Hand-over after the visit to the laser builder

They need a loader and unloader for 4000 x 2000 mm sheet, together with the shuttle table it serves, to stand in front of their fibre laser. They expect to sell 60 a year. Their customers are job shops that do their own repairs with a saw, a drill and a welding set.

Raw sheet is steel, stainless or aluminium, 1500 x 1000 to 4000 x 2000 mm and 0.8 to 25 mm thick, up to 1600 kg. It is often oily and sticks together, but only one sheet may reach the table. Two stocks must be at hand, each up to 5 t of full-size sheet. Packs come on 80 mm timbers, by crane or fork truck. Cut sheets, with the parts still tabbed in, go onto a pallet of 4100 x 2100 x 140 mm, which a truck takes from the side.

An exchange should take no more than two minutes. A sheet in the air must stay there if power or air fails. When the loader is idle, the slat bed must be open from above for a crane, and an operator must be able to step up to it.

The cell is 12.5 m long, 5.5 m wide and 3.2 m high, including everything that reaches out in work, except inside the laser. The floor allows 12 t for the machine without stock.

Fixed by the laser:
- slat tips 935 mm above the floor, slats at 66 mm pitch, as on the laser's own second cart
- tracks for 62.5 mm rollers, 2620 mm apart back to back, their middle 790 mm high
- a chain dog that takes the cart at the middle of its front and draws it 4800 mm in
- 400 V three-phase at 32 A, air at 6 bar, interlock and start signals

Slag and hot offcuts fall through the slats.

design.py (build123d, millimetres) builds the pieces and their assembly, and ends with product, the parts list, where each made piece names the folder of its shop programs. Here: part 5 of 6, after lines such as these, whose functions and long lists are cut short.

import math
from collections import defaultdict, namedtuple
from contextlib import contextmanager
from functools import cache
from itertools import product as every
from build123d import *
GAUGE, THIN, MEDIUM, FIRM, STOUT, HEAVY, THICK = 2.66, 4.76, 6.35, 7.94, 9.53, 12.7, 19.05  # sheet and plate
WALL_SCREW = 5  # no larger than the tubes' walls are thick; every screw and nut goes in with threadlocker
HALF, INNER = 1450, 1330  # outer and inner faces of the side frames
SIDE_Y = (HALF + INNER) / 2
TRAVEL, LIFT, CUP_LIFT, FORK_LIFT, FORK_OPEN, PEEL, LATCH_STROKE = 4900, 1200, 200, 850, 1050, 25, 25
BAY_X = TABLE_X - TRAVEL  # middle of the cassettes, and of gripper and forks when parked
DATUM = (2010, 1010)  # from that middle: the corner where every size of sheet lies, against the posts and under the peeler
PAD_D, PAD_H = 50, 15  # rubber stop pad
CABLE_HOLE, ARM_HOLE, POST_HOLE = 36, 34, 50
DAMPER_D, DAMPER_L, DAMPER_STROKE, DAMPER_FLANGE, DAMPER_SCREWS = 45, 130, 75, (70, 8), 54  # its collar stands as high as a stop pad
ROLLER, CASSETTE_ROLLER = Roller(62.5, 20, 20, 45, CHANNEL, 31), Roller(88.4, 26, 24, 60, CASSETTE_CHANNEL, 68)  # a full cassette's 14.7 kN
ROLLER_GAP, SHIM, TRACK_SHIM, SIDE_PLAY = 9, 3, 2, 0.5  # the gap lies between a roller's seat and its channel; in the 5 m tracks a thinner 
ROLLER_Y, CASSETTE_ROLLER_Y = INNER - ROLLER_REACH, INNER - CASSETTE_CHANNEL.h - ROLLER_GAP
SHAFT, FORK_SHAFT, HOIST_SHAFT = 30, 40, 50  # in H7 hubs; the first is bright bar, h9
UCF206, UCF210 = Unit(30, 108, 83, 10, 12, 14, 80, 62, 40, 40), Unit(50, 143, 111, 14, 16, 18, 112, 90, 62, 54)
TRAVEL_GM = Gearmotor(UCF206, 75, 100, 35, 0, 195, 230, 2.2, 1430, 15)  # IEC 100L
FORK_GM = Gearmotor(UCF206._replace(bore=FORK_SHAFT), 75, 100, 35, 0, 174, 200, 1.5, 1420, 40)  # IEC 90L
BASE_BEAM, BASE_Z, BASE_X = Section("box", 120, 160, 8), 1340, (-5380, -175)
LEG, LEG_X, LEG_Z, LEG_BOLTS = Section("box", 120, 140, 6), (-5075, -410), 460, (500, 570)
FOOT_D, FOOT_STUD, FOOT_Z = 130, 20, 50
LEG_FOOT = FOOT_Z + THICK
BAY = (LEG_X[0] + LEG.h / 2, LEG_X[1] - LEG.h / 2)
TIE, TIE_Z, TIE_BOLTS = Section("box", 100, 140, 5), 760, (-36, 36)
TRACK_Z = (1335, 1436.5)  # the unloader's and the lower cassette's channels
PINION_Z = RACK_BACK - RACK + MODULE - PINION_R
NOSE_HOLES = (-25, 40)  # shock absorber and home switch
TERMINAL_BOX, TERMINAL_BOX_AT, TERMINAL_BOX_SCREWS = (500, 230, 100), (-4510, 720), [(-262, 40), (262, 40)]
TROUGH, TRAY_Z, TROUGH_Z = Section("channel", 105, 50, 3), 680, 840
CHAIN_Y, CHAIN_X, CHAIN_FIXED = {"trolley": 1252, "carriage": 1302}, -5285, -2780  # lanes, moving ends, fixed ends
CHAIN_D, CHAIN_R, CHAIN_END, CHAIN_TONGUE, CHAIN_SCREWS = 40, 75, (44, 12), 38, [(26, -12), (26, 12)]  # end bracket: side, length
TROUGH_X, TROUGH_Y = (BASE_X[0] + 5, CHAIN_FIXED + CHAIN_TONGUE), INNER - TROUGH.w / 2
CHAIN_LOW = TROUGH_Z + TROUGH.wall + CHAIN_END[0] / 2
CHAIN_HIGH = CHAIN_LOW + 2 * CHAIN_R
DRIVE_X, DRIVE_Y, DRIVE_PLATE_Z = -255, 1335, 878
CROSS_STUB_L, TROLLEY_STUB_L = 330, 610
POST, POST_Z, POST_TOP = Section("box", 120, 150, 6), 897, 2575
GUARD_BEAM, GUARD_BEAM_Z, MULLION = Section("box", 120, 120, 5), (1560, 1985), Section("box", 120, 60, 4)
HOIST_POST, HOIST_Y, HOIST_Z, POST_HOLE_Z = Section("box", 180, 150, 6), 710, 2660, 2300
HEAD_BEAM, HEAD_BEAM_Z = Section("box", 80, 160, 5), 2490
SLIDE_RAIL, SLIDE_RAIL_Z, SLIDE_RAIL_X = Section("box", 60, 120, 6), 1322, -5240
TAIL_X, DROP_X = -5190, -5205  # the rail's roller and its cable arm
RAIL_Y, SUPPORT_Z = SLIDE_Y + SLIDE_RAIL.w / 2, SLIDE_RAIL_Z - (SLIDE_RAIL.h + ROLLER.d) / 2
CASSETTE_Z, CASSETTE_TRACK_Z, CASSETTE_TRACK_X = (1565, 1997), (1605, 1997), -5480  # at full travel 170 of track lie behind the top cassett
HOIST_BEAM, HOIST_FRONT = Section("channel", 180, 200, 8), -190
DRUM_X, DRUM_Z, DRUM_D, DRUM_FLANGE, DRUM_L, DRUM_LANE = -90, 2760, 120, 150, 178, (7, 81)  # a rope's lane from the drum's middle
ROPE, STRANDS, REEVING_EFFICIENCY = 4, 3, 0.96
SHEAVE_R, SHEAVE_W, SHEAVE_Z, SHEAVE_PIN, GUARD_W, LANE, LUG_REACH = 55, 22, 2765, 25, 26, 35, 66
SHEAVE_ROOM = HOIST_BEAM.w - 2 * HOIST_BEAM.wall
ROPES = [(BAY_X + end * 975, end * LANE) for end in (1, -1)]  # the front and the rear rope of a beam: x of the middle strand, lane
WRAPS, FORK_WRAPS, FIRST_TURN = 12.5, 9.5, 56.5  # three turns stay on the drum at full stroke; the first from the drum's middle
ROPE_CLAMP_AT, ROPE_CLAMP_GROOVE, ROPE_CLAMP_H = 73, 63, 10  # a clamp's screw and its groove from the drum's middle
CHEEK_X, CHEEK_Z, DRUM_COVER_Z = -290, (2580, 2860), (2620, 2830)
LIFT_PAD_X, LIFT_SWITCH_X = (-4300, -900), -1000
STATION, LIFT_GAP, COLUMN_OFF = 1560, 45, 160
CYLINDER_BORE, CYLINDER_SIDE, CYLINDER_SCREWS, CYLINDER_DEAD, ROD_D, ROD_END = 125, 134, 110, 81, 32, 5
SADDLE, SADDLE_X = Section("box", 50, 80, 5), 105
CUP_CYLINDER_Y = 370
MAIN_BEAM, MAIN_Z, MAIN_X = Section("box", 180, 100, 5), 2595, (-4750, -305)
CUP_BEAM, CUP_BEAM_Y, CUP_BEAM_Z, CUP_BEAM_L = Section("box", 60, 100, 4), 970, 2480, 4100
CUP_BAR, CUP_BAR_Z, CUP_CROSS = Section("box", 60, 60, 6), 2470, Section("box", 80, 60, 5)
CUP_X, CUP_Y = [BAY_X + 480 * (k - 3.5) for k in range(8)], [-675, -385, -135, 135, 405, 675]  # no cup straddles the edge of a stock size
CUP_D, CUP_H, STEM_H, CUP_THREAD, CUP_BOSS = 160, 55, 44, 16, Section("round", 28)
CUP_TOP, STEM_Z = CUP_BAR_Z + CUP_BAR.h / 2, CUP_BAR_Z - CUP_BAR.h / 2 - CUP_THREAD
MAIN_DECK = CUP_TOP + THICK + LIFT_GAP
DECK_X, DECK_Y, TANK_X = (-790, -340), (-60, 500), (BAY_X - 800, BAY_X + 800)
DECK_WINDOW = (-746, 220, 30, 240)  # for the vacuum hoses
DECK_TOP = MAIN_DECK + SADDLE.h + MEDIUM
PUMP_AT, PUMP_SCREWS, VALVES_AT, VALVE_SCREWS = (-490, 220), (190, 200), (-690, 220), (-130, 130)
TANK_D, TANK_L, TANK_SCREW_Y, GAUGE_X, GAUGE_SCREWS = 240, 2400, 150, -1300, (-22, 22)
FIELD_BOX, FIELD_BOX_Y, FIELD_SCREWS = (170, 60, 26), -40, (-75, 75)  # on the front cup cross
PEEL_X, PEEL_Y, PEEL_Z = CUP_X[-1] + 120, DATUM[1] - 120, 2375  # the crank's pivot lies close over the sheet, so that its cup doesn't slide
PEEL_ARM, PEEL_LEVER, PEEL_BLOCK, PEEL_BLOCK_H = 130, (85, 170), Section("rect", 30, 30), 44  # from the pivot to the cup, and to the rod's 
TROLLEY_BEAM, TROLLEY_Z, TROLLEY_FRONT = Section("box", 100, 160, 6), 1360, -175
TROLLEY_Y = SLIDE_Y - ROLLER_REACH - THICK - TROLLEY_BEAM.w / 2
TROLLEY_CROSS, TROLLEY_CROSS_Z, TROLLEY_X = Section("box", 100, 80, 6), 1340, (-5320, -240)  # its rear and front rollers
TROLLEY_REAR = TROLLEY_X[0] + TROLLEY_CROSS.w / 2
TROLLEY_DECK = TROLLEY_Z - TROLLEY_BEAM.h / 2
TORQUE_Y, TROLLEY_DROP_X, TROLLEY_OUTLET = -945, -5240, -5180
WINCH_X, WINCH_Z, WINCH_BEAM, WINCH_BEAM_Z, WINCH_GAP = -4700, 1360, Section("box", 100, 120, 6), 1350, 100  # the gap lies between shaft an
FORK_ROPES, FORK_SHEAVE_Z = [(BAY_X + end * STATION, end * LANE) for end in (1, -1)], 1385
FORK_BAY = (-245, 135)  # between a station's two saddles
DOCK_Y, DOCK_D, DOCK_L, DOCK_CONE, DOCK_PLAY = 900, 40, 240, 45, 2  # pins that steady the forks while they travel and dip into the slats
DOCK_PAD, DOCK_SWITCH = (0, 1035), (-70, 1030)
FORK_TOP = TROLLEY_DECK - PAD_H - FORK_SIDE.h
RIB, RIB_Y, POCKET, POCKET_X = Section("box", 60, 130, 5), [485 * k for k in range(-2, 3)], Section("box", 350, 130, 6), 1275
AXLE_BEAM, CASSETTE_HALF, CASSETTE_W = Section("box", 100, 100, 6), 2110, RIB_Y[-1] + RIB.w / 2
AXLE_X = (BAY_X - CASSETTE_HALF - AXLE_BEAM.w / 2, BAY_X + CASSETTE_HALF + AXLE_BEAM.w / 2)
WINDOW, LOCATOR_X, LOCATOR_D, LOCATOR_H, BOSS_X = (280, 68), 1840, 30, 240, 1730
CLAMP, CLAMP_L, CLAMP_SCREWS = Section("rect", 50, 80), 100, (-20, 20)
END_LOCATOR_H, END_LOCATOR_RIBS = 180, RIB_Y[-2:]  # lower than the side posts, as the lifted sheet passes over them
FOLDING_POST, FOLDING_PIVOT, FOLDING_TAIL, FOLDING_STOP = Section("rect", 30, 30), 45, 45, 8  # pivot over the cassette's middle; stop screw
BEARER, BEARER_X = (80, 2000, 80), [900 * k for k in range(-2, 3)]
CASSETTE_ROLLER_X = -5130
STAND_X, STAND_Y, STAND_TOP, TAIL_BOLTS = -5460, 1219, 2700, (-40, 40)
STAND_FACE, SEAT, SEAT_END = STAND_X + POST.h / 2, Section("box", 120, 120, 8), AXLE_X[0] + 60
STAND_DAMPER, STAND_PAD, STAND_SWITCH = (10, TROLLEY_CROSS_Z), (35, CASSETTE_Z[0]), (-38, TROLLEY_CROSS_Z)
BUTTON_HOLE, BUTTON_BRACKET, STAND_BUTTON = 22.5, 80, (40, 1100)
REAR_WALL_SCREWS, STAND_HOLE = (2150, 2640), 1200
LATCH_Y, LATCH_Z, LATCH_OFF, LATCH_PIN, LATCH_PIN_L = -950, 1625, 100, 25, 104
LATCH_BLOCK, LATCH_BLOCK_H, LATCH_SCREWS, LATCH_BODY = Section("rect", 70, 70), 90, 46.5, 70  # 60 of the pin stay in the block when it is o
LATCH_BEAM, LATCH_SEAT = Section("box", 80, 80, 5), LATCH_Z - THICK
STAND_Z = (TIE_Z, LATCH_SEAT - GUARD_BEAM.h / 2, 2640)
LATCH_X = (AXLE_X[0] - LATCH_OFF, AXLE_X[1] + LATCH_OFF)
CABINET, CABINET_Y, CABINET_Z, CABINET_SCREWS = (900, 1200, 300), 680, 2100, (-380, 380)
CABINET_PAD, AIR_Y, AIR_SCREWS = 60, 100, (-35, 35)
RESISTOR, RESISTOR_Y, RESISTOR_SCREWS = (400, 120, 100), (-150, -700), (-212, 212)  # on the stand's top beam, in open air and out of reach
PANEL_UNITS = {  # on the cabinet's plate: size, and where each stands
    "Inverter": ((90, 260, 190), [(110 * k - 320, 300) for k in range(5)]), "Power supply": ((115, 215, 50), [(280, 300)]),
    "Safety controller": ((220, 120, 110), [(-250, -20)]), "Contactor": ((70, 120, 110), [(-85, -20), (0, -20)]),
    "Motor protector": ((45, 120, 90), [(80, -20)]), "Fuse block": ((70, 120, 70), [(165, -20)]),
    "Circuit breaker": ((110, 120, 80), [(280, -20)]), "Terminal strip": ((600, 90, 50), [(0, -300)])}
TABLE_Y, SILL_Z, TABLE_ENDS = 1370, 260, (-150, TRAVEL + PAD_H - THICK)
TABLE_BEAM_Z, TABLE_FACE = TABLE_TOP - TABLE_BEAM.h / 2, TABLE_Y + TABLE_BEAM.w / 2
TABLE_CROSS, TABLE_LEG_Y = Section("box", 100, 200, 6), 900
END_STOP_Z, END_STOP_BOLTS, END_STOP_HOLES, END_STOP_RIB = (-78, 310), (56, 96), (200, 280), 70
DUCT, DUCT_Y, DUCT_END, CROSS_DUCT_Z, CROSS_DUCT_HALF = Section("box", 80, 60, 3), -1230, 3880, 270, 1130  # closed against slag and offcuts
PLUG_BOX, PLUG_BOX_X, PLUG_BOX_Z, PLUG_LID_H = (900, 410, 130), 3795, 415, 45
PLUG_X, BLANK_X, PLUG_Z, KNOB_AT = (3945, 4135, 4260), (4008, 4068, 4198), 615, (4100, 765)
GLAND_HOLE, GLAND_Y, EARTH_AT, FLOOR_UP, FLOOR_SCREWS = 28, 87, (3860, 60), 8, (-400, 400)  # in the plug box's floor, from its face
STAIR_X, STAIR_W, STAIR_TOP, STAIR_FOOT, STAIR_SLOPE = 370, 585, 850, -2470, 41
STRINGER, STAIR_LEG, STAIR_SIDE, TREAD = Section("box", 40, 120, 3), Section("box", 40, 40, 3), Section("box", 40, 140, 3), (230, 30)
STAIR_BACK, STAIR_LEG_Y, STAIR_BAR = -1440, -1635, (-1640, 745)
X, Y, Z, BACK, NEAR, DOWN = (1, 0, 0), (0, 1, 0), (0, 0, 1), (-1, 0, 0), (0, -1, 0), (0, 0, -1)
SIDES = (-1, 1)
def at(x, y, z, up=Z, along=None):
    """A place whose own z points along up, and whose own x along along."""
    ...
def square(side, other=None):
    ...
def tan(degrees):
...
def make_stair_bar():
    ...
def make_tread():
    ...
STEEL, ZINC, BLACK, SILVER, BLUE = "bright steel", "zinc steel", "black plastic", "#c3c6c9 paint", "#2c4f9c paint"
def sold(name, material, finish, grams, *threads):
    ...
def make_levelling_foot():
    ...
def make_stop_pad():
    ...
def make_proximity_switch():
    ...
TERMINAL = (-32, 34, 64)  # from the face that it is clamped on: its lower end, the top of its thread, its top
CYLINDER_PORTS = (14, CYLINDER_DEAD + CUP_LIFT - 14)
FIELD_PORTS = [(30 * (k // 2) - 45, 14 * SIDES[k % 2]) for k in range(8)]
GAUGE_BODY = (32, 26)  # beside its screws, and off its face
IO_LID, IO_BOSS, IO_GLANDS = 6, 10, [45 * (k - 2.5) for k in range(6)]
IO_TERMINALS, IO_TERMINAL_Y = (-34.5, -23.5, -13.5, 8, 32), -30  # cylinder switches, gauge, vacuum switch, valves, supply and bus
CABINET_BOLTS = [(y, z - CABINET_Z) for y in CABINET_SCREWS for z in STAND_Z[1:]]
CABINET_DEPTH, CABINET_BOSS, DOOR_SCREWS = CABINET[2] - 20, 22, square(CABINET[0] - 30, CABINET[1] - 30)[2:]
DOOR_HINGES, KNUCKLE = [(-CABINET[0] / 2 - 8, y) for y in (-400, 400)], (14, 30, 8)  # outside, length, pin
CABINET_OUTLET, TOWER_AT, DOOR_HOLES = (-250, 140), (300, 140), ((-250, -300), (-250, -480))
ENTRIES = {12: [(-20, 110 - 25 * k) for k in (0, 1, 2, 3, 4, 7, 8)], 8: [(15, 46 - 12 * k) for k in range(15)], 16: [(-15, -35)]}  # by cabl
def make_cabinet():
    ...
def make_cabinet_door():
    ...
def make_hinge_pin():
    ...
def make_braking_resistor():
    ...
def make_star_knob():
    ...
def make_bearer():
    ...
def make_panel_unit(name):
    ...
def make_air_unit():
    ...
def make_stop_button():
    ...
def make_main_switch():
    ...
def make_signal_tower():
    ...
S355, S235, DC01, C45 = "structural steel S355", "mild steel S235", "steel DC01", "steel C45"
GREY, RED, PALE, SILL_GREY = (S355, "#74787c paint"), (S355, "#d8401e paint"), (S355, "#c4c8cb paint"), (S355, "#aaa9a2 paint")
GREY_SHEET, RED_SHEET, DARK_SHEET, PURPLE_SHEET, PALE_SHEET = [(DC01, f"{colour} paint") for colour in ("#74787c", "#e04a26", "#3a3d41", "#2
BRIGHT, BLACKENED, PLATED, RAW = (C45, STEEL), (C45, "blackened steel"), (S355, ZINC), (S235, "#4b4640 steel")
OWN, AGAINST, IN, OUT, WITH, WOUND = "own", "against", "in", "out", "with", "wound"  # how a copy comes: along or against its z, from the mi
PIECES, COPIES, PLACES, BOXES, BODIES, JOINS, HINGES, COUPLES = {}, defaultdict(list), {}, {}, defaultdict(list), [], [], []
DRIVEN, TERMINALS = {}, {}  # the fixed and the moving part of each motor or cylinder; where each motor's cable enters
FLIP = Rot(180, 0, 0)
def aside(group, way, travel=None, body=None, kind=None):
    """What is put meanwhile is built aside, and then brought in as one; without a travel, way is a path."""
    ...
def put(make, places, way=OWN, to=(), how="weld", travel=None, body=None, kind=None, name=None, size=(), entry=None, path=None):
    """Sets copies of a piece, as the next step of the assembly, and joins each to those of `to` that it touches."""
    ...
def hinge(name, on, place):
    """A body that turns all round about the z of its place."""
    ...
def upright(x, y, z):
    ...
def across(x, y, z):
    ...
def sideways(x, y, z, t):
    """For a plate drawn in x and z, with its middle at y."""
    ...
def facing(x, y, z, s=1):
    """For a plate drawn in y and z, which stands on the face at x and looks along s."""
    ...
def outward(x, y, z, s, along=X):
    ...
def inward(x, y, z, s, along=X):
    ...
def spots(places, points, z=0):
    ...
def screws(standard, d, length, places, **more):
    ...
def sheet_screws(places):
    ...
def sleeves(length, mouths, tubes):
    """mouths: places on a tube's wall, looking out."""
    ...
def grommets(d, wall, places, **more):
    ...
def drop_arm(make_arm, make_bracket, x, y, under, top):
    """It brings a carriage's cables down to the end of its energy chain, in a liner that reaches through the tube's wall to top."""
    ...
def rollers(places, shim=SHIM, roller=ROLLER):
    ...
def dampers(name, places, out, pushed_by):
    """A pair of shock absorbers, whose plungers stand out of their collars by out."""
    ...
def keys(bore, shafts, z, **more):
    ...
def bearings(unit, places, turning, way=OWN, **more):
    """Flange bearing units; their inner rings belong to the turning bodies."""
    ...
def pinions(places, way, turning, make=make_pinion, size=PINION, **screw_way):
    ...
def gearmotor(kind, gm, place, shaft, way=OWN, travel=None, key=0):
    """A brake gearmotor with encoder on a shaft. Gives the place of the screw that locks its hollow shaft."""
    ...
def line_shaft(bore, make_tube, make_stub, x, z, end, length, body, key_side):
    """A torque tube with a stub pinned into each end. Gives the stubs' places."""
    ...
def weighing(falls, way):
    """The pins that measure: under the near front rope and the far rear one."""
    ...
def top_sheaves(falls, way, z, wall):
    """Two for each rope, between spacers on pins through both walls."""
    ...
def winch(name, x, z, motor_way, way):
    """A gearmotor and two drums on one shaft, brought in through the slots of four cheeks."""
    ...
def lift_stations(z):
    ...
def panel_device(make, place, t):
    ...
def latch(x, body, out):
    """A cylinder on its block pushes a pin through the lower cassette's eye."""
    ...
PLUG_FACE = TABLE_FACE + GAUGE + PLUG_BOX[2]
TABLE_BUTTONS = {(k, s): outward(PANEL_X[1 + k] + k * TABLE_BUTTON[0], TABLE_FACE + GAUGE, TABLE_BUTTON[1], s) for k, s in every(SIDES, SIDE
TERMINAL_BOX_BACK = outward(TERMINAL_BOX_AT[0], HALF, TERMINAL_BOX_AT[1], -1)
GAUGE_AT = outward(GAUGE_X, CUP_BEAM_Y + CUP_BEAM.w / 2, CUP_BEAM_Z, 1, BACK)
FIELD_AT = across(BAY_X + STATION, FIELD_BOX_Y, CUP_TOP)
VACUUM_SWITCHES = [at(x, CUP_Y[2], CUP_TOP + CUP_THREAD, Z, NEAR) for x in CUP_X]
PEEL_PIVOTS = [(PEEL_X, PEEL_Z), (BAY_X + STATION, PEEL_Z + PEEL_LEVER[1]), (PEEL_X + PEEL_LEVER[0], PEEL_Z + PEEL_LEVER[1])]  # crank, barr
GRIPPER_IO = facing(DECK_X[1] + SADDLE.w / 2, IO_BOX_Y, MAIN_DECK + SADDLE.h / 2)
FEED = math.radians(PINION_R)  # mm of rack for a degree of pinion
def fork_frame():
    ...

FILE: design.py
def unloader():
    stations, rear = [BAY_X + end * STATION for end in SIDES], TROLLEY_X[0]
    with aside("unloader", BACK, TRAVEL + 400, "trolley", RED):
        cross = put(make_trolley_cross, [across(rear, THICK - ROLLER_Y, TROLLEY_CROSS_Z)])
        beams = [put(make, [at(TROLLEY_REAR, s * TROLLEY_Y, TROLLEY_Z)], Z, cross)[0] for make, s in ((make_trolley_beam_near, -1), (make_trolley_beam_far, 1))]
        put(make_trolley_cap, [facing(TROLLEY_FRONT, s * TROLLEY_Y, TROLLEY_Z) for s in SIDES], to=beams)
        put(make_trolley_end, [sideways(rear, s * (ROLLER_Y - THICK / 2), 0, THICK) for s in SIDES], OUT, cross)
        put(make_torque_plate, [sideways(rear, TORQUE_Y - THICK / 2, 0, THICK)], DOWN, cross)
        drop_arm(make_trolley_drop_arm, make_trolley_chain_bracket, TROLLEY_DROP_X, TROLLEY_Y, beams, TROLLEY_DECK + TROLLEY_BEAM.wall)
        saddles = [across(x + edge + k * SADDLE.w / 2, -TROLLEY_HALF, TROLLEY_DECK + SADDLE.h / 2) for x in stations for edge, k in zip(FORK_BAY, SIDES)]
        saddles = put(make_trolley_saddle, saddles, Z, beams)
        put(make_sheave_plate, [sideways(x, s * HOIST_Y + k * (SHEAVE_ROOM + FIRM) / 2, 0, FIRM) for x in stations for s in SIDES for k in SIDES], Z, saddles)
        docks = put(make_dock_plate, [at(x, 0, TROLLEY_DECK + THICK * (s < 0), (0, 0, s)) for x in stations for s in SIDES], DOWN, saddles + beams)
        put(make_dock_funnel, [at(x, s * DOCK_Y, TROLLEY_DECK, DOWN) for x in stations for s in SIDES], to=docks)
        bridge = put(make_winch_beam, [across(WINCH_X + WINCH_GAP + WINCH_BEAM.w / 2, -TROLLEY_HALF, WINCH_BEAM_Z)], Z, beams)
        put(make_winch_cheek, [sideways(WINCH_X, s * HOIST_Y + k * (HOIST_BEAM.w + THICK) / 2, WINCH_Z, THICK) for s in SIDES for k in SIDES], BACK, bridge)
        seats = [outward(TROLLEY_X[1], TROLLEY_Y + TROLLEY_BEAM.w / 2, TRACK_Z[0], s) for s in SIDES]
        put(make_roller_pad, seats, to=beams)
        rollers(spots(seats, [(0, 0)], THICK) + [outward(rear, ROLLER_Y, TRACK_Z[0], s) for s in SIDES], TRACK_SHIM)
        dampers("front", [facing(TROLLEY_FRONT + STOUT, s * TROLLEY_Y, TROLLEY_Z) for s in SIDES], -POST.h - TROLLEY_FRONT - STOUT - PAD_H, ["Front beam-1"] * 2)
        top_sheaves(FORK_ROPES, 1, FORK_SHEAVE_Z, FIRM)
        put(make_stop_pad, [at(x + DOCK_PAD[0], s * DOCK_PAD[1], TROLLEY_DECK, DOWN) for x in stations for s in SIDES])
        put(make_proximity_switch, [at(stations[0] + DOCK_SWITCH[0], s * DOCK_SWITCH[1], TROLLEY_DECK, DOWN) for s in SIDES])
        winch("fork hoist", WINCH_X, WINCH_Z, BACK, DOWN)
        grommets(POST_HOLE, TROLLEY_BEAM.wall, [inward(TROLLEY_OUTLET, TROLLEY_HALF, TROLLEY_Z, 1)])
        fork_frame()
    shaft = hinge("unloader shaft", "trolley", at(rear, 0, PINION_Z, Y))
    flange, seats = at(rear, TORQUE_Y, PINION_Z, Y), [inward(rear, ROLLER_Y - THICK, PINION_Z, s) for s in SIDES]
    with aside("unloader drive", [(0, 0, -105), (-40, 0, 0), (0, 0, -150)], body="trolley"):
        stubs = line_shaft(SHAFT, make_trolley_tube, make_trolley_stub, rear, PINION_Z, TROLLEY_END, TROLLEY_STUB_L, shaft, X)
        keys(SHAFT, stubs[:1], TROLLEY_SEATS[1], body=shaft)
        screws("ISO4026", 6, 8, gearmotor("Travel", TRAVEL_GM, flange, shaft, NEAR, TROLLEY_STUB_L), body=shaft)
        bearings(UCF206, seats, shaft, OUT, travel=120)
        keys(SHAFT, stubs, TROLLEY_SEATS[0], body=shaft)
        gears = pinions(stubs, OUT, shaft)
    screws("ISO4017", 10, 30, spots(seats, square(UCF206.bolts), UCF206.flange), body="trolley", travel=75)
    screws("ISO4017", 10, 35, [place * FLIP for place in spots([flange], square(UCF206.bolts), -THICK)], body="trolley")
    COUPLES.extend({"follows": shaft, "drive": "unloader", "ratio": -1 / FEED, "between": [gear, f"Base rack-{k}"]} for k, gear in enumerate(gears, 1))


def cassette(z, towed):
    with aside(f"cassette at {z}", BACK, TRAVEL + 100, "lower cassette" if towed else "frame", PALE):
        pocket_x, inset = [BAY_X + k * POCKET_X for k in SIDES], RIB.w / 2 + HEAVY
        pockets = put(make_pocket, [across(x, y + inset, z) for x in pocket_x for y in RIB_Y[:-1]])
        splices = put(make_rib_splice, [at(x, y + s * inset, z, (0, -s, 0)) for x in pocket_x for s in SIDES for y in RIB_Y[::s][:-1]], to=pockets)
        ribs = put(make_middle_rib, [at(BAY_X - POCKET_X + POCKET.w / 2, y, z) for y in RIB_Y], Z, splices)
        ribs += put(make_end_rib, [at(x, y, z) for x in (BAY_X - CASSETTE_HALF, BAY_X + CASSETTE_HALF - END_RIB_L) for y in RIB_Y], Z, splices)
        rear = put(make_axle_beam, [across(AXLE_X[0], -AXLE_HALF, z)], BACK, ribs)
        front = put(make_axle_beam, [across(AXLE_X[1], -AXLE_HALF, z)], X, ribs, **{"name": "Tow beam", "kind": RED} if towed else {})
        sleeves(AXLE_BEAM.h, [at(x, s * SEAT_BOLT_Y, z + AXLE_BEAM.h / 2) for x in AXLE_X for s in SIDES], rear + front)
        put(make_pocket_mouth, [outward(x, CASSETTE_W - HEAVY / 2, z, s) for x in pocket_x for s in SIDES], to=ribs)
        put(make_lifting_boss, [outward(BAY_X + k * BOSS_X, CASSETTE_W, z, s) for k in SIDES for s in SIDES], to=ribs)
        posts = [(BAY_X + k * LOCATOR_X, s * (CASSETTE_W + CLAMP.w / 2), s) for k in SIDES for s in SIDES[towed:]]
        end_posts = [(BAY_X + DATUM[0] + LOCATOR_D / 2, y - (RIB.w + CLAMP.w) / 2, -1) for y in END_LOCATOR_RIBS]
        put(make_locator_block, [at(x - CLAMP_L / 2, y, z) for x, y, _ in posts + end_posts], Z, ribs)
        if towed:
            put(make_tow_end, [sideways(AXLE_X[1], s * (AXLE_HALF + THICK / 2), z, THICK) for s in SIDES], OUT, front, kind=RED)
            put(make_cassette_arm, [sideways(0, s * (AXLE_HALF + THICK / 2), 0, THICK) for s in SIDES], OUT, rear)
            for x, k in zip(AXLE_X, SIDES):
                put(make_latch_eye, [at(x + k * AXLE_BEAM.w / 2, LATCH_Y, LATCH_SEAT - 3 - HEAVY, Z, (k, 0, 0))], (k, 0, 0), rear + front)
            rollers([outward(CASSETTE_ROLLER_X, CASSETTE_ROLLER_Y, TRACK_Z[1], s) for s in SIDES], TRACK_SHIM, CASSETTE_ROLLER)
            folding_posts(z, ribs)
        else:
            put(make_axle_end, [outward(x, AXLE_HALF, z, s) for x in AXLE_X for s in SIDES], to=rear + front)
        rollers([outward(AXLE_X[1], CASSETTE_ROLLER_Y, CASSETTE_TRACK_Z[not towed], s) for s in SIDES], TRACK_SHIM, CASSETTE_ROLLER)
        for make, where in ((make_locator, posts), (make_end_locator, end_posts)):
            put(make, [upright(x, y, z - CLAMP.h / 2 - 5) for x, y, _ in where], Z, travel=100, kind=PLATED)
        screws("ISO4017", 10, 16, [at(x, y + s * (LOCATOR_D / 2 + 16), z + k, (0, s, 0)) for x, y, s in posts + end_posts for k in CLAMP_SCREWS])
        put(make_bearer, [at(BAY_X + x, 0, z + RIB.h / 2) for x in BEARER_X], Z, ribs, "rests")


FOLDS = {"rear post": -1, "front post": 1}  # each folds toward the cassette's middle


def folding_posts(z, ribs):
    """A star knob clamps each post to its plate."""
    seats = [outward(BAY_X + k * LOCATOR_X, CASSETTE_W, z + FOLDING_PIVOT, -1) for k in FOLDS.values()]
    put(make_post_plate, seats, to=ribs)
    screws("ISO4762", FOLDING_STOP, 16, [seat * Pos(-k * FOLDING_STOP_OFF, -FOLDING_STOP_OFF, THICK) for seat, k in zip(seats, FOLDS.values())])
    put(make_folding_post, [seat * at(0, -FOLDING_TAIL, THICK + FOLDING_POST.h / 2, Z, Y) for seat in seats], NEAR, body=list(FOLDS), kind=PLATED)
    put(make_star_knob, spots(seats, [(0, 0)], THICK + FOLDING_POST.h))


STAND_BACK = STAND_X - GUARD_BEAM.w / 2
CABINET_BACK, AIR_UNIT = facing(STAND_BACK - HEAVY, CABINET_Y, CABINET_Z, -1), facing(STAND_BACK, AIR_Y, STAND_Z[0], -1)
RESISTORS = [facing(STAND_BACK, y, STAND_Z[2], -1) for y in RESISTOR_Y]
REAR_BUTTON = outward(STAND_X - (POST.h + BUTTON_BRACKET) / 2, STAND_Y + STAND_BUTTON[0], STAND_BUTTON[1], -1)
STAND_EARTH = facing(STAND_BACK, AIR_Y, STAND_Z[1] + AIR_SCREWS[0], -1)

def stand():
    with aside("stand", BACK, 700):
        posts = [put(make, [upright(STAND_X, s * STAND_Y, LEG_FOOT)])[0] for make, s in ((make_stand_post_near, -1), (make_stand_post_far, 1))]
        beams = put(make_stand_beam, [across(STAND_X, -STAND_HALF, z) for z in STAND_Z], X, posts, travel=160)
        put(make_post_cap, [across(STAND_X, s * STAND_Y, STAND_TOP) for s in SIDES], to=posts)
        put(make_stand_foot_plate, [across(STAND_X, s * STAND_Y, FOOT_Z) for s in SIDES], DOWN, posts)
        put(make_stand_lug, [facing(BASE_X[0] - THICK * (1.5 + s / 2), 0, BASE_Z, s) for s in SIDES], OUT, posts)
        seat_top = CASSETTE_Z[1] - AXLE_BEAM.h / 2
        seats = put(make_cassette_seat, [at(STAND_FACE, s * STAND_Y, seat_top - SEAT.h / 2) for s in SIDES], X, posts, travel=50)
        put(make_nut_plate, [at(AXLE_X[0], s * STAND_Y, seat_top - SEAT.wall, DOWN) for s in SIDES], X, seats, travel=110)
        put(make_cabinet_pad, spots([CABINET_BACK], CABINET_BOLTS, -HEAVY), to=beams)
        bracket = put(make_park_bracket, [at(LATCH_X[0], LATCH_Y, LATCH_SEAT, Z, BACK)], Z, beams)
        put(make_latch_block, [upright(LATCH_X[0], LATCH_Y, LATCH_Z)], Z, bracket)
        put(make_button_bracket, [REAR_BUTTON * Pos(0, 0, -THIN)], BACK, posts)
        put(make_levelling_foot, [at(STAND_X, s * STAND_Y, 0) for s in SIDES], DOWN)
        for make, (y, z) in ((make_stop_pad, STAND_PAD), (make_proximity_switch, STAND_SWITCH)):
            put(make, [facing(STAND_FACE, s * (STAND_Y + y), z) for s in SIDES])
        dampers("rear", [facing(STAND_FACE, s * (STAND_Y + STAND_DAMPER[0]), STAND_DAMPER[1]) for s in SIDES], 0, ["Trolley cross-1"] * 2)
        panel_device(make_stop_button, REAR_BUTTON, THIN)
        put(make_braking_resistor, RESISTORS)
        screws("ISO4762", WALL_SCREW, 10, spots(RESISTORS, [(x, 0) for x in RESISTOR_SCREWS], 2))
        grommets(CABLE_HOLE, POST.wall, [facing(STAND_X - POST.h / 2, s * STAND_Y, STAND_HOLE, -1) for s in SIDES])
        put(make_rear_wall, [facing(STAND_FACE, 0, 0)], kind=DARK_SHEET)
        sheet_screws([facing(STAND_FACE + GAUGE, s * STAND_Y, z) for s in SIDES for z in REAR_WALL_SCREWS] + [STAND_EARTH])
        put(make_air_unit, [AIR_UNIT])
        screws("ISO4762", WALL_SCREW, 12, spots([AIR_UNIT], [(0, y) for y in AIR_SCREWS], 6), travel=90)
        cabinet()
    screws("ISO4017", 16, 35, [facing(BASE_X[0] - 2 * THICK, s * SIDE_Y, BASE_Z + z, -1) for s in SIDES for z in TAIL_BOLTS])
    screws("ISO4017", 16, 130, [at(AXLE_X[0], s * SEAT_BOLT_Y, CASSETTE_Z[1] + AXLE_BEAM.h / 2) for s in SIDES])
    DRIVEN["park pin"] = latch(LATCH_X[0], "park pin", LATCH_STROKE)


def cabinet():
    case = put(make_cabinet, [CABINET_BACK])
    screws("ISO4017", 10, 16, spots([CABINET_BACK], CABINET_BOLTS, 2))
    panel_device(make_signal_tower, CABINET_BACK * at(TOWER_AT[0], CABINET[1] / 2, TOWER_AT[1], Y), 2)
    panel = CABINET_BACK * Pos(0, 0, CABINET_BOSS)
    with aside("mounting plate", BACK, CABINET[2]):
        put(make_cabinet_plate, [panel], kind=(S235, ZINC))
        for name, (size, where) in PANEL_UNITS.items():
            put(make_panel_unit, spots([panel], where, THIN), size=(name,), name=name, entry=sold(PANEL_RATINGS[name], "PC-ABS", "#55595e plastic", math.prod(size) / 1500))
            screws("ISO4762", 5, 8, spots([panel], [p for spot in where for p in unit_screws(size, spot)], THIN + 3))
    screws("ISO4762", 8, 16, spots([panel], PLATE_SCREWS, THIN))
    door = CABINET_BACK * Pos(0, 0, CABINET_DEPTH)
    with aside("door", BACK, 80):
        put(make_cabinet_door, [door])
        for make, place in zip((make_main_switch, make_stop_button), spots([door], DOOR_HOLES, 20)):
            panel_device(make, place, GAUGE)
    put(make_hinge_pin, [door * at(x, y, 0, Y) for x, y in DOOR_HINGES], to=case, how="press")
    screws("ISO4762", 6, 30, spots([door], DOOR_SCREWS, 20))


PANEL_RATINGS = {"Inverter": "inverter 400 V 4 kW 9.5 A, with heat sink and fan, brake chopper, DC link terminals, safe torque off, safely limited speed and position, "
                             "encoder input and holding brake output", "Power supply": "power supply 400 V to 24 V 20 A",
                 "Safety controller": "safety controller with PLC and RS-485, 24 V 15 W", "Contactor": "contactor 400 V 32 A, coil 24 V, mirror contacts",
                 "Motor protector": "motor protection switch 400 V 1.6 to 2.5 A, with contactor", "Fuse block": "fuse block, 400 V 16 A for each inverter and 24 V 4 A for each branch",
                 "Circuit breaker": "circuit breaker 400 V 32 A, three poles", "Terminal strip": "terminal strip 400 V 41 A, with earth bar"}


def stair():
    xs, rise = [STAIR_X + s * (STAIR_W + STRINGER.w) / 2 for s in SIDES], STAIR_TOP / 4
    with aside("stair", NEAR, 100, "stair"):
        stringers = put(make_stringer, [at(x, STRINGER_Y, 0, (0, -1, tan(STAIR_SLOPE)), (0, tan(STAIR_SLOPE), 1)) for x in xs])
        sides = put(make_stair_side, [across(x, STAIR_SIDE_Y, STAIR_TOP - STAIR_SIDE.h / 2) for x in xs], Y, stringers)
        put(make_stair_leg, [upright(x, STAIR_LEG_Y, 0) for x in xs], DOWN, sides)
        put(make_stair_bar, [at(STAIR_X - STAIR_W / 2, *STAIR_BAR)], DOWN, sides)
        put(make_tread, [at(STAIR_X - STAIR_W / 2, STRINGER_Y + (k * rise - TREAD[1] / 2) * tan(STAIR_SLOPE), k * rise, DOWN) for k in (1, 2, 3, 4)], Z, stringers, kind=(S235, GREY[1]))



POWER, SIGNAL, EARTH, AIR, VACUUM, PLUG_CABLE = "#d9731a rubber", "#2a2a2c rubber", "#9fbf22 rubber", "#2f6fd0 plastic", "#1c1c1e rubber", "#b4b5b0 rubber"
FEED_Z, IN_TRAY = 850, TRAY_Z + TROUGH.wall + 13
OUTLET_X, OUTLET_Y = STAND_BACK - HEAVY - CABINET_OUTLET[1], CABINET_Y - CABINET_OUTLET[0]
STRIP_Z = CABINET_Z + PANEL_UNITS["Terminal strip"][1][0][1]
UNDER_HEAD = HEAD_BEAM_Z - HEAD_BEAM.h / 2 - 10
LOAD_PIN_Y = HOIST_Y - HOIST_BEAM.w / 2 - PIN_HEAD[1] - 20  # its plug
LOOP_Y, LOOP_X, LOOP_Z = 290, (-178, -290), (1900, 2480)


def cable(d, finish, *runs):
    """Each run is a body and the corners that lie on it. Corners are rounded; from one body to the next the cable hangs free."""
    through = []
    for body, *corners in runs:
        points = [Vector(p) for p in corners]
        ways = [b - a for a, b in zip(points, points[1:])]
        through.append([body, points[0], ways[0].normalized()])
        for corner, before, after in zip(points[1:], ways, ways[1:]):
            back = min(4 * d * tan(before.get_angle(after) / 2), before.length / 2, after.length / 2)
            for way, k in ((before.normalized(), -back), (after.normalized(), back)):
                if (corner + way * k - through[-1][1]).length > 1:
                    through.append([body, corner + way * k, way])
        through.append([body, points[-1], ways[-1].normalized()])
    return {"d": d, "finish": finish, "through": [[body, [round(v, 2) for v in point], [round(v, 3) for v in way]] for body, point, way in through]}


def on(place, *points):
    return [(place * Pos(*p)).position for p in points]


def into_motor(shaft, lead=110):
    return on(TERMINALS[shaft], (0, 0, lead), (0, 0, 0))


def into_io(box, gland):
    """Up through a gland to the board's terminals."""
    x = IO_GLANDS[gland]
    return on(box, (x, -135, 32), (x, -52, 32), (IO_TERMINALS[min(gland, 4)], IO_TERMINAL_Y - 4, IO_BOSS + 8))


def ropes(shaft, drum_x, drum_z, way, wraps, body, falls, sheave_z, hung, block_z, top):
    """From its clamps round the drum, along x in the sense of way, and through its three sheaves to its terminal."""
    r, ahead = (DRUM_D + ROPE) / 2, (way, 0, 0)
    quarters = [(ROPE_CLAMP_GROOVE if k < 3 else FIRST_TURN - ROPE * (k / 4 - 1), round(math.cos(k * math.pi / 2)), round(math.sin(k * math.pi / 2))) for k in range(round(4 * wraps) + 1)]
    for (x, lane), s in every(falls, SIDES):
        y, (first, block, second, end) = s * HOIST_Y + lane, reeving(x, way)
        turns = [[shaft, [drum_x - way * r * n, s * HOIST_Y + math.copysign(off, lane), drum_z - r * c], [-way * c, 0, n]] for off, c, n in quarters]
        yield {"d": ROPE, "finish": "#3a3a3c steel", "through": [
            *turns, [body, [drum_x + 20 * way, turns[-1][1][1], drum_z + r], ahead], [body, [first, y, sheave_z + SHEAVE_R], ahead], [body, [first + way * SHEAVE_R, y, sheave_z], DOWN],
            [hung, [block - way * SHEAVE_R, y, block_z], DOWN], [hung, [block, y, block_z - SHEAVE_R], ahead], [hung, [x, y, block_z], Z],
            [body, [x, y, sheave_z], Z], [body, [second, y, sheave_z + SHEAVE_R], ahead], [body, [end, y, sheave_z], DOWN], [hung, [end, y, top + TERMINAL[2]], DOWN]]}


def all_ropes():
    yield from ropes("hoist shaft", DRUM_X, DRUM_Z, -1, WRAPS, "carriage", ROPES, SHEAVE_Z, "gripper", MAIN_LOW - LUG_REACH, MAIN_LOW + MAIN_BEAM.wall)
    yield from ropes("fork hoist shaft", WINCH_X, WINCH_Z, 1, FORK_WRAPS, "trolley", FORK_ROPES, FORK_SHEAVE_Z, "fork frame", FORK_TOP + THICK + LUG_REACH, FORK_TOP + THICK)


def entry(d, k):
    return OUTLET_X + ENTRIES[d][k][0], OUTLET_Y + ENTRIES[d][k][1]


def from_inverter(k, hole=None, low=FEED_Z):
    """Down through the cabinet's floor."""
    (x, slot), (y, z), size = entry(12, hole or k), PANEL_UNITS["Inverter"][1][k], PANEL_UNITS["Inverter"][0]
    y = CABINET_Y - y - 20 * bool(hole)
    return [(x, y, CABINET_Z + z - size[1] / 2 + 18), (x, y, STRIP_Z), (x, slot, STRIP_Z - 240), (x, slot, low)]


def from_strip(k, low=FEED_Z):
    x, y = entry(8, k)
    return [(x + 70, y, STRIP_Z - 27), (x + 70, y, STRIP_Z - 110), (x, y, STRIP_Z - 200), (x, y, low)]


def from_air(k):
    port = on(AIR_UNIT, (-135, 20 - 16 * k, 50))[0]
    return [port, (port.X, port.Y + 120, port.Z), (port.X, 700 + 16 * k, FEED_Z + 20), (port.X, 760 + 16 * k, FEED_Z)]


def to_tray(feed, y, z):
    """On over the stand's lower beam and the rear tie, and in under the chains' trough."""
    beside, under = y - 130, (TRAY_Z + TROUGH.h + TROUGH_Z) / 2
    return [*feed, (BAY[0] - 300, feed[-1][1], FEED_Z), (BAY[0] - 150, beside, FEED_Z), (BAY[0] + 20, beside, FEED_Z), (BAY[0] + 80, beside, under), (BAY[0] + 170, y, under), (BAY[0] + 290, y, z)]


def chain_bend(y, v=0):
    """The bend behind a carriage's chain end."""
    r, middle = CHAIN_R + v, (CHAIN_LOW + CHAIN_HIGH) / 2
    cut = r * tan(22.5)
    return [(CHAIN_X + x, y, middle + z) for x, z in ((20, -r), (-cut, -r), (-r, -cut), (-r, cut), (-cut, r))]


def through_chain(feed, body, arm_x, arm_y, u, v):
    """Along the tray, up and back through an energy chain, and across into the drop arm; u and v set the line's place in the bundle."""
    y, turn = CHAIN_Y[body] + u, CHAIN_FIXED + 130
    fixed = ["frame", *to_tray(feed, y, IN_TRAY + v), (turn, y, IN_TRAY + v), (turn, y, CHAIN_LOW - v), (CHAIN_FIXED - 20, y, CHAIN_LOW - v)]
    return fixed, [body, *chain_bend(y, v), (CHAIN_X + 35, y, CHAIN_HIGH + v), (arm_x + v, arm_y + u, CHAIN_HIGH - 25)]


def to_portal(feed, u, v, s=1):
    """On through the slide rail, the front beam and a hoist post, and out of its side."""
    fixed, run = through_chain(feed, "carriage", DROP_X, RAIL_Y, u, v)
    x, z = v - POST.h / 2, SLIDE_RAIL_Z + v
    return fixed, run + [(DROP_X + v, RAIL_Y + u - 2, z - 26), (DROP_X + 130, RAIL_Y + u - 2, z - 26), (DROP_X + 400, RAIL_Y + u, z), (x, RAIL_Y + u, z), (x, s * HOIST_Y + u, z + u), (x, s * HOIST_Y + u, POST_HOLE_Z + u)]


def to_gripper(feed, u, v):
    """On under the head beam, and down and up through the hanging chain."""
    fixed, portal_run = to_portal(feed, u, v)
    x, y = v - POST.h / 2, LOOP_Y + 2.5 * u + v
    portal_run += [(x, HOIST_Y - 160, POST_HOLE_Z + u), (x - 30, 450, UNDER_HEAD - 12), (x - 30, y, UNDER_HEAD - 12), (LOOP_X[0], y, UNDER_HEAD - 120), (LOOP_X[0], y, LOOP_Z[0])]
    return fixed, portal_run, y


def to_trolley(feed, u, v):
    """On through the far beam and out of its side."""
    fixed, run = through_chain(feed, "trolley", TROLLEY_DROP_X, TROLLEY_Y, u, v)
    return fixed, run + [(TROLLEY_DROP_X + v, TROLLEY_Y + u, TROLLEY_DECK + 25), (TROLLEY_OUTLET + v, TROLLEY_Y + 15, TROLLEY_Z + u), (TROLLEY_OUTLET + v, TROLLEY_HALF - 110, TROLLEY_Z + u)]


def portal_lines():
    fixed, run = to_portal(from_inverter(0), -6.5, -6)
    lead = into_motor("hoist shaft")
    yield cable(12, POWER, fixed, run + [(run[-1][0], HOIST_Y - 160, run[-1][2]), (-80, 450, UNDER_HEAD), (-80, -150, UNDER_HEAD), (lead[0].X, lead[0].Y, UNDER_HEAD + 30), *lead])
    over_deck = lambda y, z: [(LOOP_X[1], y, LOOP_Z[1]), (LOOP_X[1], y, LOOP_Z[1] + 50), (LOOP_X[1], DECK_Y[1] + 60, MAIN_DECK + 30), (LOOP_X[1], DECK_Y[1] + 60, z)]
    *runs, y = to_gripper(from_strip(0), -4.5, 6)
    yield cable(8, POWER, *runs, ["gripper", *over_deck(y, DECK_TOP + 95), (PUMP_AT[0], DECK_Y[1] + 60, DECK_TOP + 95), (PUMP_AT[0], PUMP_AT[1] + 220, DECK_TOP + 95)])
    *runs, y = to_gripper(from_air(0), 6.5, -6)
    yield cable(12, AIR, *runs, ["gripper", *over_deck(y, DECK_TOP + 20), (VALVES_AT[0] + 20, DECK_Y[1] + 60, DECK_TOP + 20), (VALVES_AT[0] + 20, VALVES_AT[1] + 115, DECK_TOP + 20)])
    *runs, y = to_gripper(from_strip(1), 4.5, 6)
    gland = into_io(GRIPPER_IO, 4)
    yield cable(8, SIGNAL, *runs, ["gripper", (LOOP_X[1], y, LOOP_Z[1] - 40), (LOOP_X[1], y, LOOP_Z[1] + 30), (gland[0].X, gland[0].Y + 90, LOOP_Z[1] + 30), (gland[0].X, gland[0].Y + 70, gland[0].Z), *gland])
    for feed, finish, u, v, up in ((from_air(1), AIR, -10.5, 3, 10), (from_air(2), AIR, 10.5, 3, 60), (from_strip(2), SIGNAL, 0, 11, 35)):
        fixed, run = to_portal(feed, u, v, -1)
        x, y, z = -83 + u, -HOIST_Y - HOIST_POST.w / 2 - 25, LATCH_Z + LATCH_BLOCK_H + up
        yield cable(4, finish, fixed, run + [(run[-1][0], y, POST_HOLE_Z + u), (x, y, z), (x, LATCH_Y, z), (LATCH_X[1] + 32, LATCH_Y, z)])
    for s in SIDES:
        y, z, box = s * (HOIST_Y - 45), HOIST_Z + 20, into_motor("hoist shaft", 70)
        yield cable(4, SIGNAL, ["carriage", (LIFT_SWITCH_X, s * HOIST_Y, HOIST_Z + 45), (LIFT_SWITCH_X, s * HOIST_Y, HOIST_Z + 80), (LIFT_SWITCH_X + 200, y, z), (HOIST_FRONT + 12, y, z),
                                (HOIST_FRONT + 12, y, UNDER_HEAD - 40), (-170, s * 560, UNDER_HEAD), (-110, -300, UNDER_HEAD), (box[0].X + 15, box[0].Y, UNDER_HEAD), *[p + Vector(15, 0, 0) for p in box]])
    for x, s in weighing(ROPES, -1):
        y, z, box = s * (LOAD_PIN_Y - 25), HOIST_Z + 40, [p + Vector(-15, 0, 0) for p in into_motor("hoist shaft", 70)]
        yield cable(4, SIGNAL, ["carriage", (x, s * LOAD_PIN_Y, SHEAVE_Z), (x, y, SHEAVE_Z), (x + 60, y, z), (x + 160, s * (SADDLE_HALF - 6), z), (CHEEK_X - 80, s * (SADDLE_HALF - 6), z), (CHEEK_X - 20, y, z),
                                (HOIST_FRONT - 10, y, z), (HOIST_FRONT - 10, y, UNDER_HEAD - 40), (-160, s * 540, UNDER_HEAD), (-100, -300, UNDER_HEAD), (box[0].X, box[0].Y, UNDER_HEAD), *box])
    for y in (LOOP_Y - 20, LOOP_Y + 20):
        yield cable(CHAIN_D, BLACK, ["carriage", (LOOP_X[0], y, UNDER_HEAD - 30), (LOOP_X[0], y, LOOP_Z[0])], ["gripper", (LOOP_X[1], y, LOOP_Z[1] - 40), (LOOP_X[1], y, LOOP_Z[1])])


def gripper_lines():
    (x, y), top, high = VALVES_AT, DECK_TOP + 66, MAIN_DECK + CYLINDER_PORTS[1]
    valve = lambda k: y + 22 * (k - 4.5)
    for k, (station, z) in enumerate(every(lift_stations(MAIN_DECK), CYLINDER_PORTS)):
        lead, port = on(station, (0, -CYLINDER_SIDE / 2 - 80, z), (0, -CYLINDER_SIDE / 2 - 22, z))
        lane, rise = -135 - 4 * k, high - 70 + 9 * k
        yield cable(8, AIR, ["gripper", (x + 20, valve(k), top), (x + 20, valve(k), rise), (x + 20, lane, rise), (port.X + 120, lane, high), (port.X, lane, high),
                             (port.X, lead.Y, high), *[lead] * (z == CYLINDER_PORTS[0]), port])
    for k, station in enumerate(lift_stations(MAIN_DECK)):  # pilot lines: the down valve's 6 bar, from ahead of its regulator, open the check valves
        check = on(station, (0, -CYLINDER_SIDE / 2 - 11, CYLINDER_PORTS[0]))[0]
        start, lane, rise, drop = valve(2 * k + 1), -135, high + 8 + 5 * k, check.X + 45
        yield cable(4, AIR, ["gripper", (x + 8, start, top), (x + 8, start, rise), (x + 8, lane, rise), (drop, lane, rise),
                             (drop, check.Y, rise), (drop, check.Y, check.Z), (check.X + 10, check.Y, check.Z)])
    lie, (cup_x, cup_z) = CUP_TOP + CUP_THREAD + 17, (PEEL_X + PEEL_ARM, STEM_Z + PEEL_BLOCK_H + 17)
    for k, bar_x in enumerate(CUP_X[::-1]):
        lane = valve(k + 1)
        down = ["gripper", (x - 5, lane, top), (x - 5, lane, top + 60), (DECK_WINDOW[0], lane, top + 60), (DECK_WINDOW[0], lane, MAIN_DECK + 40)]
        lane = CUP_Y[3] + 16 * k
        yield cable(8, VACUUM, down, ["cup frame", (CUP_X[-1] + 100, lane, lie - 5), (CUP_X[-1] + 60, lane, lie), *[(bar_x + 200, lane, lie), (bar_x + 90, CUP_Y[3], lie)] * bool(k), (bar_x + 26, CUP_Y[3], lie)])
    out = lambda k, z: ["gripper", (x - 15, valve(9) - 9 * k, top), (x - 15, valve(9) - 9 * k, z), (x - 15, DECK_Y[1] + 30 + 10 * k, z), (x - 15, DECK_Y[1] + 30 + 10 * k, MAIN_DECK)]
    yield cable(8, VACUUM, out(0, top + 40), ["cup frame", (x - 15, 600, CUP_TOP), (x - 15, 680, CUP_TOP)], ["peeler", (cup_x, PEEL_Y - 80, cup_z), (cup_x, PEEL_Y - 26, cup_z)])
    for k, port in enumerate((38, 158), 1):
        px, pz = PEEL_PIVOTS[1][0] + port, PEEL_PIVOTS[1][1]
        yield cable(6, AIR, out(k, top + 40 + 10 * k), ["cup frame", (x - 50, 600 + 12 * k, lie - 15), (px + 60, 690, lie - 15), (px, 760, lie - 15)],
                    ["peeler barrel", (px, PEEL_Y - 55, pz - 20), (px, PEEL_Y - 26, pz - 12)])
    for k, (switch, port) in enumerate(zip(VACUUM_SWITCHES, FIELD_PORTS)):
        start, lane = on(switch, (26, 0, 20), (50 + 5 * k, 0, 20))
        above, socket = on(FIELD_AT, (*port, FIELD_BOX[2] + 18), (*port, FIELD_BOX[2]))
        yield cable(4, SIGNAL, ["cup frame", start, lane, (above.X, lane.Y, above.Z), above, socket])
    way, lead = into_io(GRIPPER_IO, 5)[::-1], on(FIELD_AT, (0, -FIELD_BOX[1] / 2 - 180, 10), (0, -FIELD_BOX[1] / 2, 10))
    yield cable(6, SIGNAL, ["gripper", *way, (way[-1].X - 80, way[-1].Y + 40, way[-1].Z)], ["cup frame", *lead])
    pump_z, tank_z = DECK_TOP + 95, MAIN_DECK + SADDLE.h + TANK_D / 2 + 12
    yield cable(16, VACUUM, ["gripper", (PUMP_AT[0], PUMP_AT[1] - 220, pump_z), (PUMP_AT[0], -220, pump_z), (-900, -220, pump_z), (-1000, 0, tank_z), (BAY_X + TANK_L / 2, 0, tank_z)])
    yield cable(16, VACUUM, ["gripper", (BAY_X - TANK_L / 2, 0, tank_z), (BAY_X - TANK_L / 2 - 130, 0, tank_z), (BAY_X - TANK_L / 2 - 130, -190, DECK_TOP + 20), (x + 15, -190, DECK_TOP + 20), (x + 15, y - 115, DECK_TOP + 20)])
    ends = {0: [(BAY_X + STATION + CYLINDER_SIDE / 2, -CUP_CYLINDER_Y - 40, DECK_TOP + 10)], 3: [(x - 24, y - 115, DECK_TOP + 18)],
            2: [(x - 24, -230, DECK_TOP + 10), (BAY_X + 150, -230, DECK_TOP + 8), (BAY_X + 150, -170, DECK_TOP + 8), (BAY_X + 150, -170, tank_z), (BAY_X + 150, -TANK_D / 2, tank_z)]}
    for gland, end in ends.items():
        way = into_io(GRIPPER_IO, gland)[::-1]
        side = way[-1].Y + 30
        yield cable(6, SIGNAL, ["gripper", *way, (DECK_X[1] - 70, side, way[-1].Z), (DECK_X[1] - 70, side, DECK_TOP + 10), (x - 24, side, DECK_TOP + 10), *end])
    way, lead = into_io(GRIPPER_IO, 1)[::-1], on(GAUGE_AT, (GAUGE_BODY[0] + 90, 58, GAUGE_BODY[1]), (GAUGE_BODY[0] + 18, 58, GAUGE_BODY[1]))
    front, low, high = CUP_X[-1] + CUP_BAR.w / 2 + 4, CUP_TOP + 4, CUP_BEAM_Z + CUP_BEAM.h / 2 + 4
    yield cable(5, SIGNAL, ["gripper", *way, (way[-1].X - 80, way[-1].Y, way[-1].Z)],
                ["cup frame", (front + 60, way[-1].Y, CUP_BAR_Z), (front, way[-1].Y, CUP_BAR_Z), (front, 830, CUP_BAR_Z), (front, 830, low + 4), (GAUGE_X + 200, 830, low), (GAUGE_X + 160, 900, high),
                 (GAUGE_X + 100, CUP_BEAM_Y, high), (lead[0].X - 30, CUP_BEAM_Y, high), (lead[0].X - 30, lead[0].Y, lead[0].Z), *lead])


def unloader_lines():
    for k, (shaft, u, v) in enumerate((("unloader shaft", -6.5, -6), ("fork hoist shaft", 6.5, -6)), 1):
        fixed, run = to_trolley(from_inverter(k), u, v)
        lead = into_motor(shaft)
        yield cable(12, POWER, fixed, run + [(TROLLEY_REAR + 30 * k, TROLLEY_HALF - 250, TROLLEY_Z), (TROLLEY_REAR + 30 * k, lead[0].Y + 90, TROLLEY_Z - 40), *lead])
    fixed, run = to_trolley(from_inverter(3), 0, 6)
    lead, z, low = on(TERMINALS["fork shaft"], (0, -200, -18), (0, -FORK_GM.length / 4, -18)), TROLLEY_Z + TROLLEY_BEAM.h / 2 + 8, TROLLEY_Z - 20
    run += [(TROLLEY_OUTLET + 70, TROLLEY_HALF - 130, z), (TROLLEY_OUTLET + 210, TROLLEY_Y - 20, z), (BAY_X - 60, TROLLEY_Y - 20, z), (BAY_X, TROLLEY_HALF - 45, z), (BAY_X, TROLLEY_HALF - 45, low), (BAY_X, TROLLEY_HALF - 120, low)]
    yield cable(12, POWER, fixed, run, ["fork frame", (BAY_X, HOIST_Y - 90, low), (BAY_X, HOIST_Y - 170, low), *lead])
    box = [p + Vector(20, 0, 0) for p in into_motor("fork hoist shaft", 70)]
    for s in SIDES:
        x, y = BAY_X - STATION + DOCK_SWITCH[0], s * DOCK_SWITCH[1]
        yield cable(4, SIGNAL, ["trolley", (x, y, TROLLEY_DECK + 45), (x, y, z - 18), (WINCH_X - 150, y, z - 18), (box[0].X, box[0].Y, z - 18), *box])
    for x, s in weighing(FORK_ROPES, 1):
        y = s * (LOAD_PIN_Y - 25)
        yield cable(4, SIGNAL, ["trolley", (x, s * LOAD_PIN_Y, FORK_SHEAVE_Z), (x, y, FORK_SHEAVE_Z), (x - 80, y, z - 10), (WINCH_X + 110, y, z - 10), (WINCH_X + 40, y, z + 20), (WINCH_X - 150, y, z + 20), (box[0].X, box[0].Y, z - 10), *box])


def to_cabinet(u, v, feed, k):
    """From the cross duct's far end up behind the far front leg, and along the tray; k is the line's place there."""
    y, z = INNER - 14 - 11 * k, IN_TRAY + (8, 20, 30, 24, 24, 24)[k]
    return [(CROSS_DUCT_X + u, 1200, CROSS_DUCT_Z + v), (BAY[1], y, CROSS_DUCT_Z + v), (BAY[1], y, TIE_Z + 20), (BAY[1] - 160, y, z), (BAY[1] - 400, TROUGH_Y, z), *to_tray(feed, TROUGH_Y, z)[::-1]]


def through_ducts(x, u, v, feed, k):
    """From x through both ducts to the cabinet; u and v set the line's place in the bundle."""
    return [(x, DUCT_Y + u, DUCT_Z + v), (CROSS_DUCT_X + u, DUCT_Y + u, DUCT_Z + v), (CROSS_DUCT_X + u, DUCT_Y + u, CROSS_DUCT_Z + v), *to_cabinet(u, v, feed, k)]


def stop_lines():
    """The stop buttons' contacts lie in series: the table's four on one line, and the rear one through the terminal box."""
    behind = {corner: on(place, (0, 0, -45), (0, 0, -180)) for corner, place in TABLE_BUTTONS.items()}
    u, v, over = 27, 18, SILL_Z + TABLE_CROSS.h
    x, outside = CROSS_DUCT_X + u, TABLE_ENDS[1] + 30
    drop = lambda s: [*behind[-1, s], (behind[-1, s][1].X, behind[-1, s][1].Y, over - 20), (x, behind[-1, s][1].Y, over - 20)]
    (_, near), (_, far) = behind[1, -1], behind[1, 1]
    yield cable(6, SIGNAL, ["frame", *behind[1, 1], (outside, far.Y, far.Z), (outside, far.Y, SILL_TOP), (outside, near.Y, SILL_TOP), (outside, near.Y, near.Z), *behind[1, -1][::-1]])
    yield cable(6, SIGNAL, ["frame", *behind[1, -1], (near.X, DUCT_Y - u, DUCT_Z + v), (x, DUCT_Y - u, DUCT_Z + v), *drop(-1)[::-1]])
    yield cable(6, SIGNAL, ["frame", *drop(-1), (x, near.Y, CROSS_DUCT_Z + v), (x, far.Y, CROSS_DUCT_Z + v), *drop(1)[::-1]])
    yield cable(6, SIGNAL, ["frame", *drop(1), *to_cabinet(u, v, from_strip(13), 5)])
    back, low = on(REAR_BUTTON, (0, 0, -45), (0, 0, -110)), TERMINAL_BOX_AT[1] - TERMINAL_BOX[1] / 2 - 70
    for k, way in enumerate(([*back, (back[1].X, back[1].Y, low)], [*from_strip(14, low), (entry(8, 14)[0], back[1].Y, low)])):
        lead = on(TERMINAL_BOX_BACK, (40 * k - 200, -TERMINAL_BOX[1] / 2 - 70, 50), (40 * k - 200, 2 - TERMINAL_BOX[1] / 2, 50))
        yield cable(6, SIGNAL, ["frame", *way, (BAY[0] + 60, back[1].Y, low), (lead[0].X, -INNER, low), *lead])

def fixed_lines():
    lead, tie_top, y = into_motor("travel shaft"), TIE_Z + TIE.h / 2 + 7, TROUGH_Y
    yield cable(12, POWER, ["frame", *to_tray(from_inverter(4), y, IN_TRAY - 6), (BAY[1] - 250, y, IN_TRAY - 6), (BAY[1] - 60, y, tie_top), (LEG_X[1], 1180, tie_top), (LEG_X[1], -700, tie_top), (DRIVE_X, -850, tie_top), *lead])
    for body, y in CHAIN_Y.items():
        yield cable(CHAIN_D, BLACK, ["frame", (CHAIN_FIXED, y, CHAIN_LOW), (CHAIN_FIXED - 60, y, CHAIN_LOW)], [body, *chain_bend(y), (CHAIN_X, y, CHAIN_HIGH)])
    for k, z in enumerate((10, 60)):
        port, z = on(AIR_UNIT, (-60 - 20 * k, 32, 50))[0], LATCH_Z + LATCH_BLOCK_H + z
        yield cable(4, AIR, ["frame", port, (port.X, port.Y, 1000 + 8 * k), (port.X + 30, LATCH_Y + 8 * k, 1000), (port.X + 30, LATCH_Y + 8 * k, z), (LATCH_X[0] - 32, LATCH_Y + 8 * k, z)])
    rise, z = lambda k, z: from_strip(k, z)[::-1], LATCH_Z + LATCH_BLOCK_H + 35
    yield cable(4, SIGNAL, ["frame", (LATCH_X[0] - 32, LATCH_Y - 10, z), (STAND_BACK - 20, LATCH_Y - 10, z), (STAND_BACK - 20, LATCH_Y - 10, 1400), *rise(9, 1400)])
    for k, s in enumerate(SIDES):
        y, z = s * SIDE_Y, BASE_Z + NOSE_HOLES[1]
        yield cable(4, SIGNAL, ["frame", (BASE_X[1] + STOUT - 45, y, z), (BASE_X[1] - 150, y, z), (BASE_X[1] - 400, y, BASE_Z), (OUTLET_X + 80, y, BASE_Z), *rise(3 + k, BASE_Z)])
        off, z = STAND_SWITCH
        yield cable(4, SIGNAL, ["frame", (STAND_FACE - 45, s * (STAND_Y + off), z), (STAND_X - 20, s * (STAND_Y + off), z), (STAND_X - 20, s * (STAND_Y + off), STAND_HOLE + 70), (STAND_X - 20, s * STAND_Y, STAND_HOLE),
                                (OUTLET_X + 80, s * STAND_Y, STAND_HOLE), *rise(5 + k, STAND_HOLE)])
        x, z, u = TABLE_ENDS[1] + THICK + DAMPER_L + 30, TABLE_BEAM_Z + END_STOP_HOLES[1], 10 + 6 * k
        yield cable(4, SIGNAL, ["frame", (TABLE_ENDS[1] + THICK + 45, s * TABLE_Y, z), (x, s * TABLE_Y, z), (x, s * TABLE_Y, DUCT_Z + 15), *through_ducts(x, u, 15, from_strip(11 + k), 3 + k)])
    yield from stop_lines()
    for k, (inverter, resistor) in enumerate(zip((0, 2), RESISTORS)):
        feed, lead = from_inverter(inverter, 5 + k, CABINET_Z - CABINET[1] / 2 - 60 - 15 * k), on(resistor, (RESISTOR[0] / 2 - 12, -200, 50), (RESISTOR[0] / 2 - 12, -RESISTOR[1] / 2, 50))
        yield cable(10, POWER, ["frame", *feed, (feed[-1][0], lead[0].Y + 150, feed[-1][2]), (lead[0].X, lead[0].Y, feed[-1][2]), *lead])
    port = on(AIR_UNIT, (-100, 32, 50))[0]
    yield cable(6, SIGNAL, ["frame", port, (port.X, port.Y, 1100), *rise(7, 1200)])
    inlet = on(AIR_UNIT, (220, 0, 38), (135, 0, 38))
    switch = on(CABINET_BACK, (DOOR_HOLES[0][0], DOOR_HOLES[0][1], 170), (DOOR_HOLES[0][0], DOOR_HOLES[0][1], CABINET[2] - 45))
    isolator = lambda k: [(KNOB_AT[0] + k, y - PLUG_FACE, KNOB_AT[1]) for y in (45, 105)]
    (x, y, _), _, socket = into_socket(0)
    yield cable(12, SIGNAL, ["frame", socket, (x, socket[1] + 45, PLUG_Z), (x + 60, y + 18, KNOB_AT[1]), *isolator(-4)[::-1]])
    yield cable(4, EARTH, ["frame", socket, (x, socket[1] + 25, PLUG_Z), (EARTH_AT[0], EARTH_AT[1] - PLUG_FACE, PLUG_Z - 60), (EARTH_AT[0], EARTH_AT[1] - PLUG_FACE, PLUG_BOX_Z + FLOOR_UP + STOUT + 3)])
    starts = [*isolator(4), (x, y, PLUG_Z - 70), (x, y, DUCT_Z)], into_socket(1)[::-1], into_socket(2)[::-1]
    ends = [*switch[::-1], (*entry(16, 0), STRIP_Z - 200), (*entry(16, 0), FEED_Z)], from_strip(8), [*inlet[::-1], (inlet[0].X, inlet[0].Y, FEED_Z)]
    for k, (d, finish, u) in enumerate(((16, SIGNAL, -14), (8, SIGNAL, 2), (12, AIR, 16))):
        yield cable(d, finish, ["frame", *starts[k], *through_ducts(PLUG_X[k], u, -8, ends[k], k)])
    yield cable(6, EARTH, ["frame", *on(STAND_EARTH, (0, 0, 3), (0, 0, 50), (0, -90, 50)), *rise(10, 1420)])
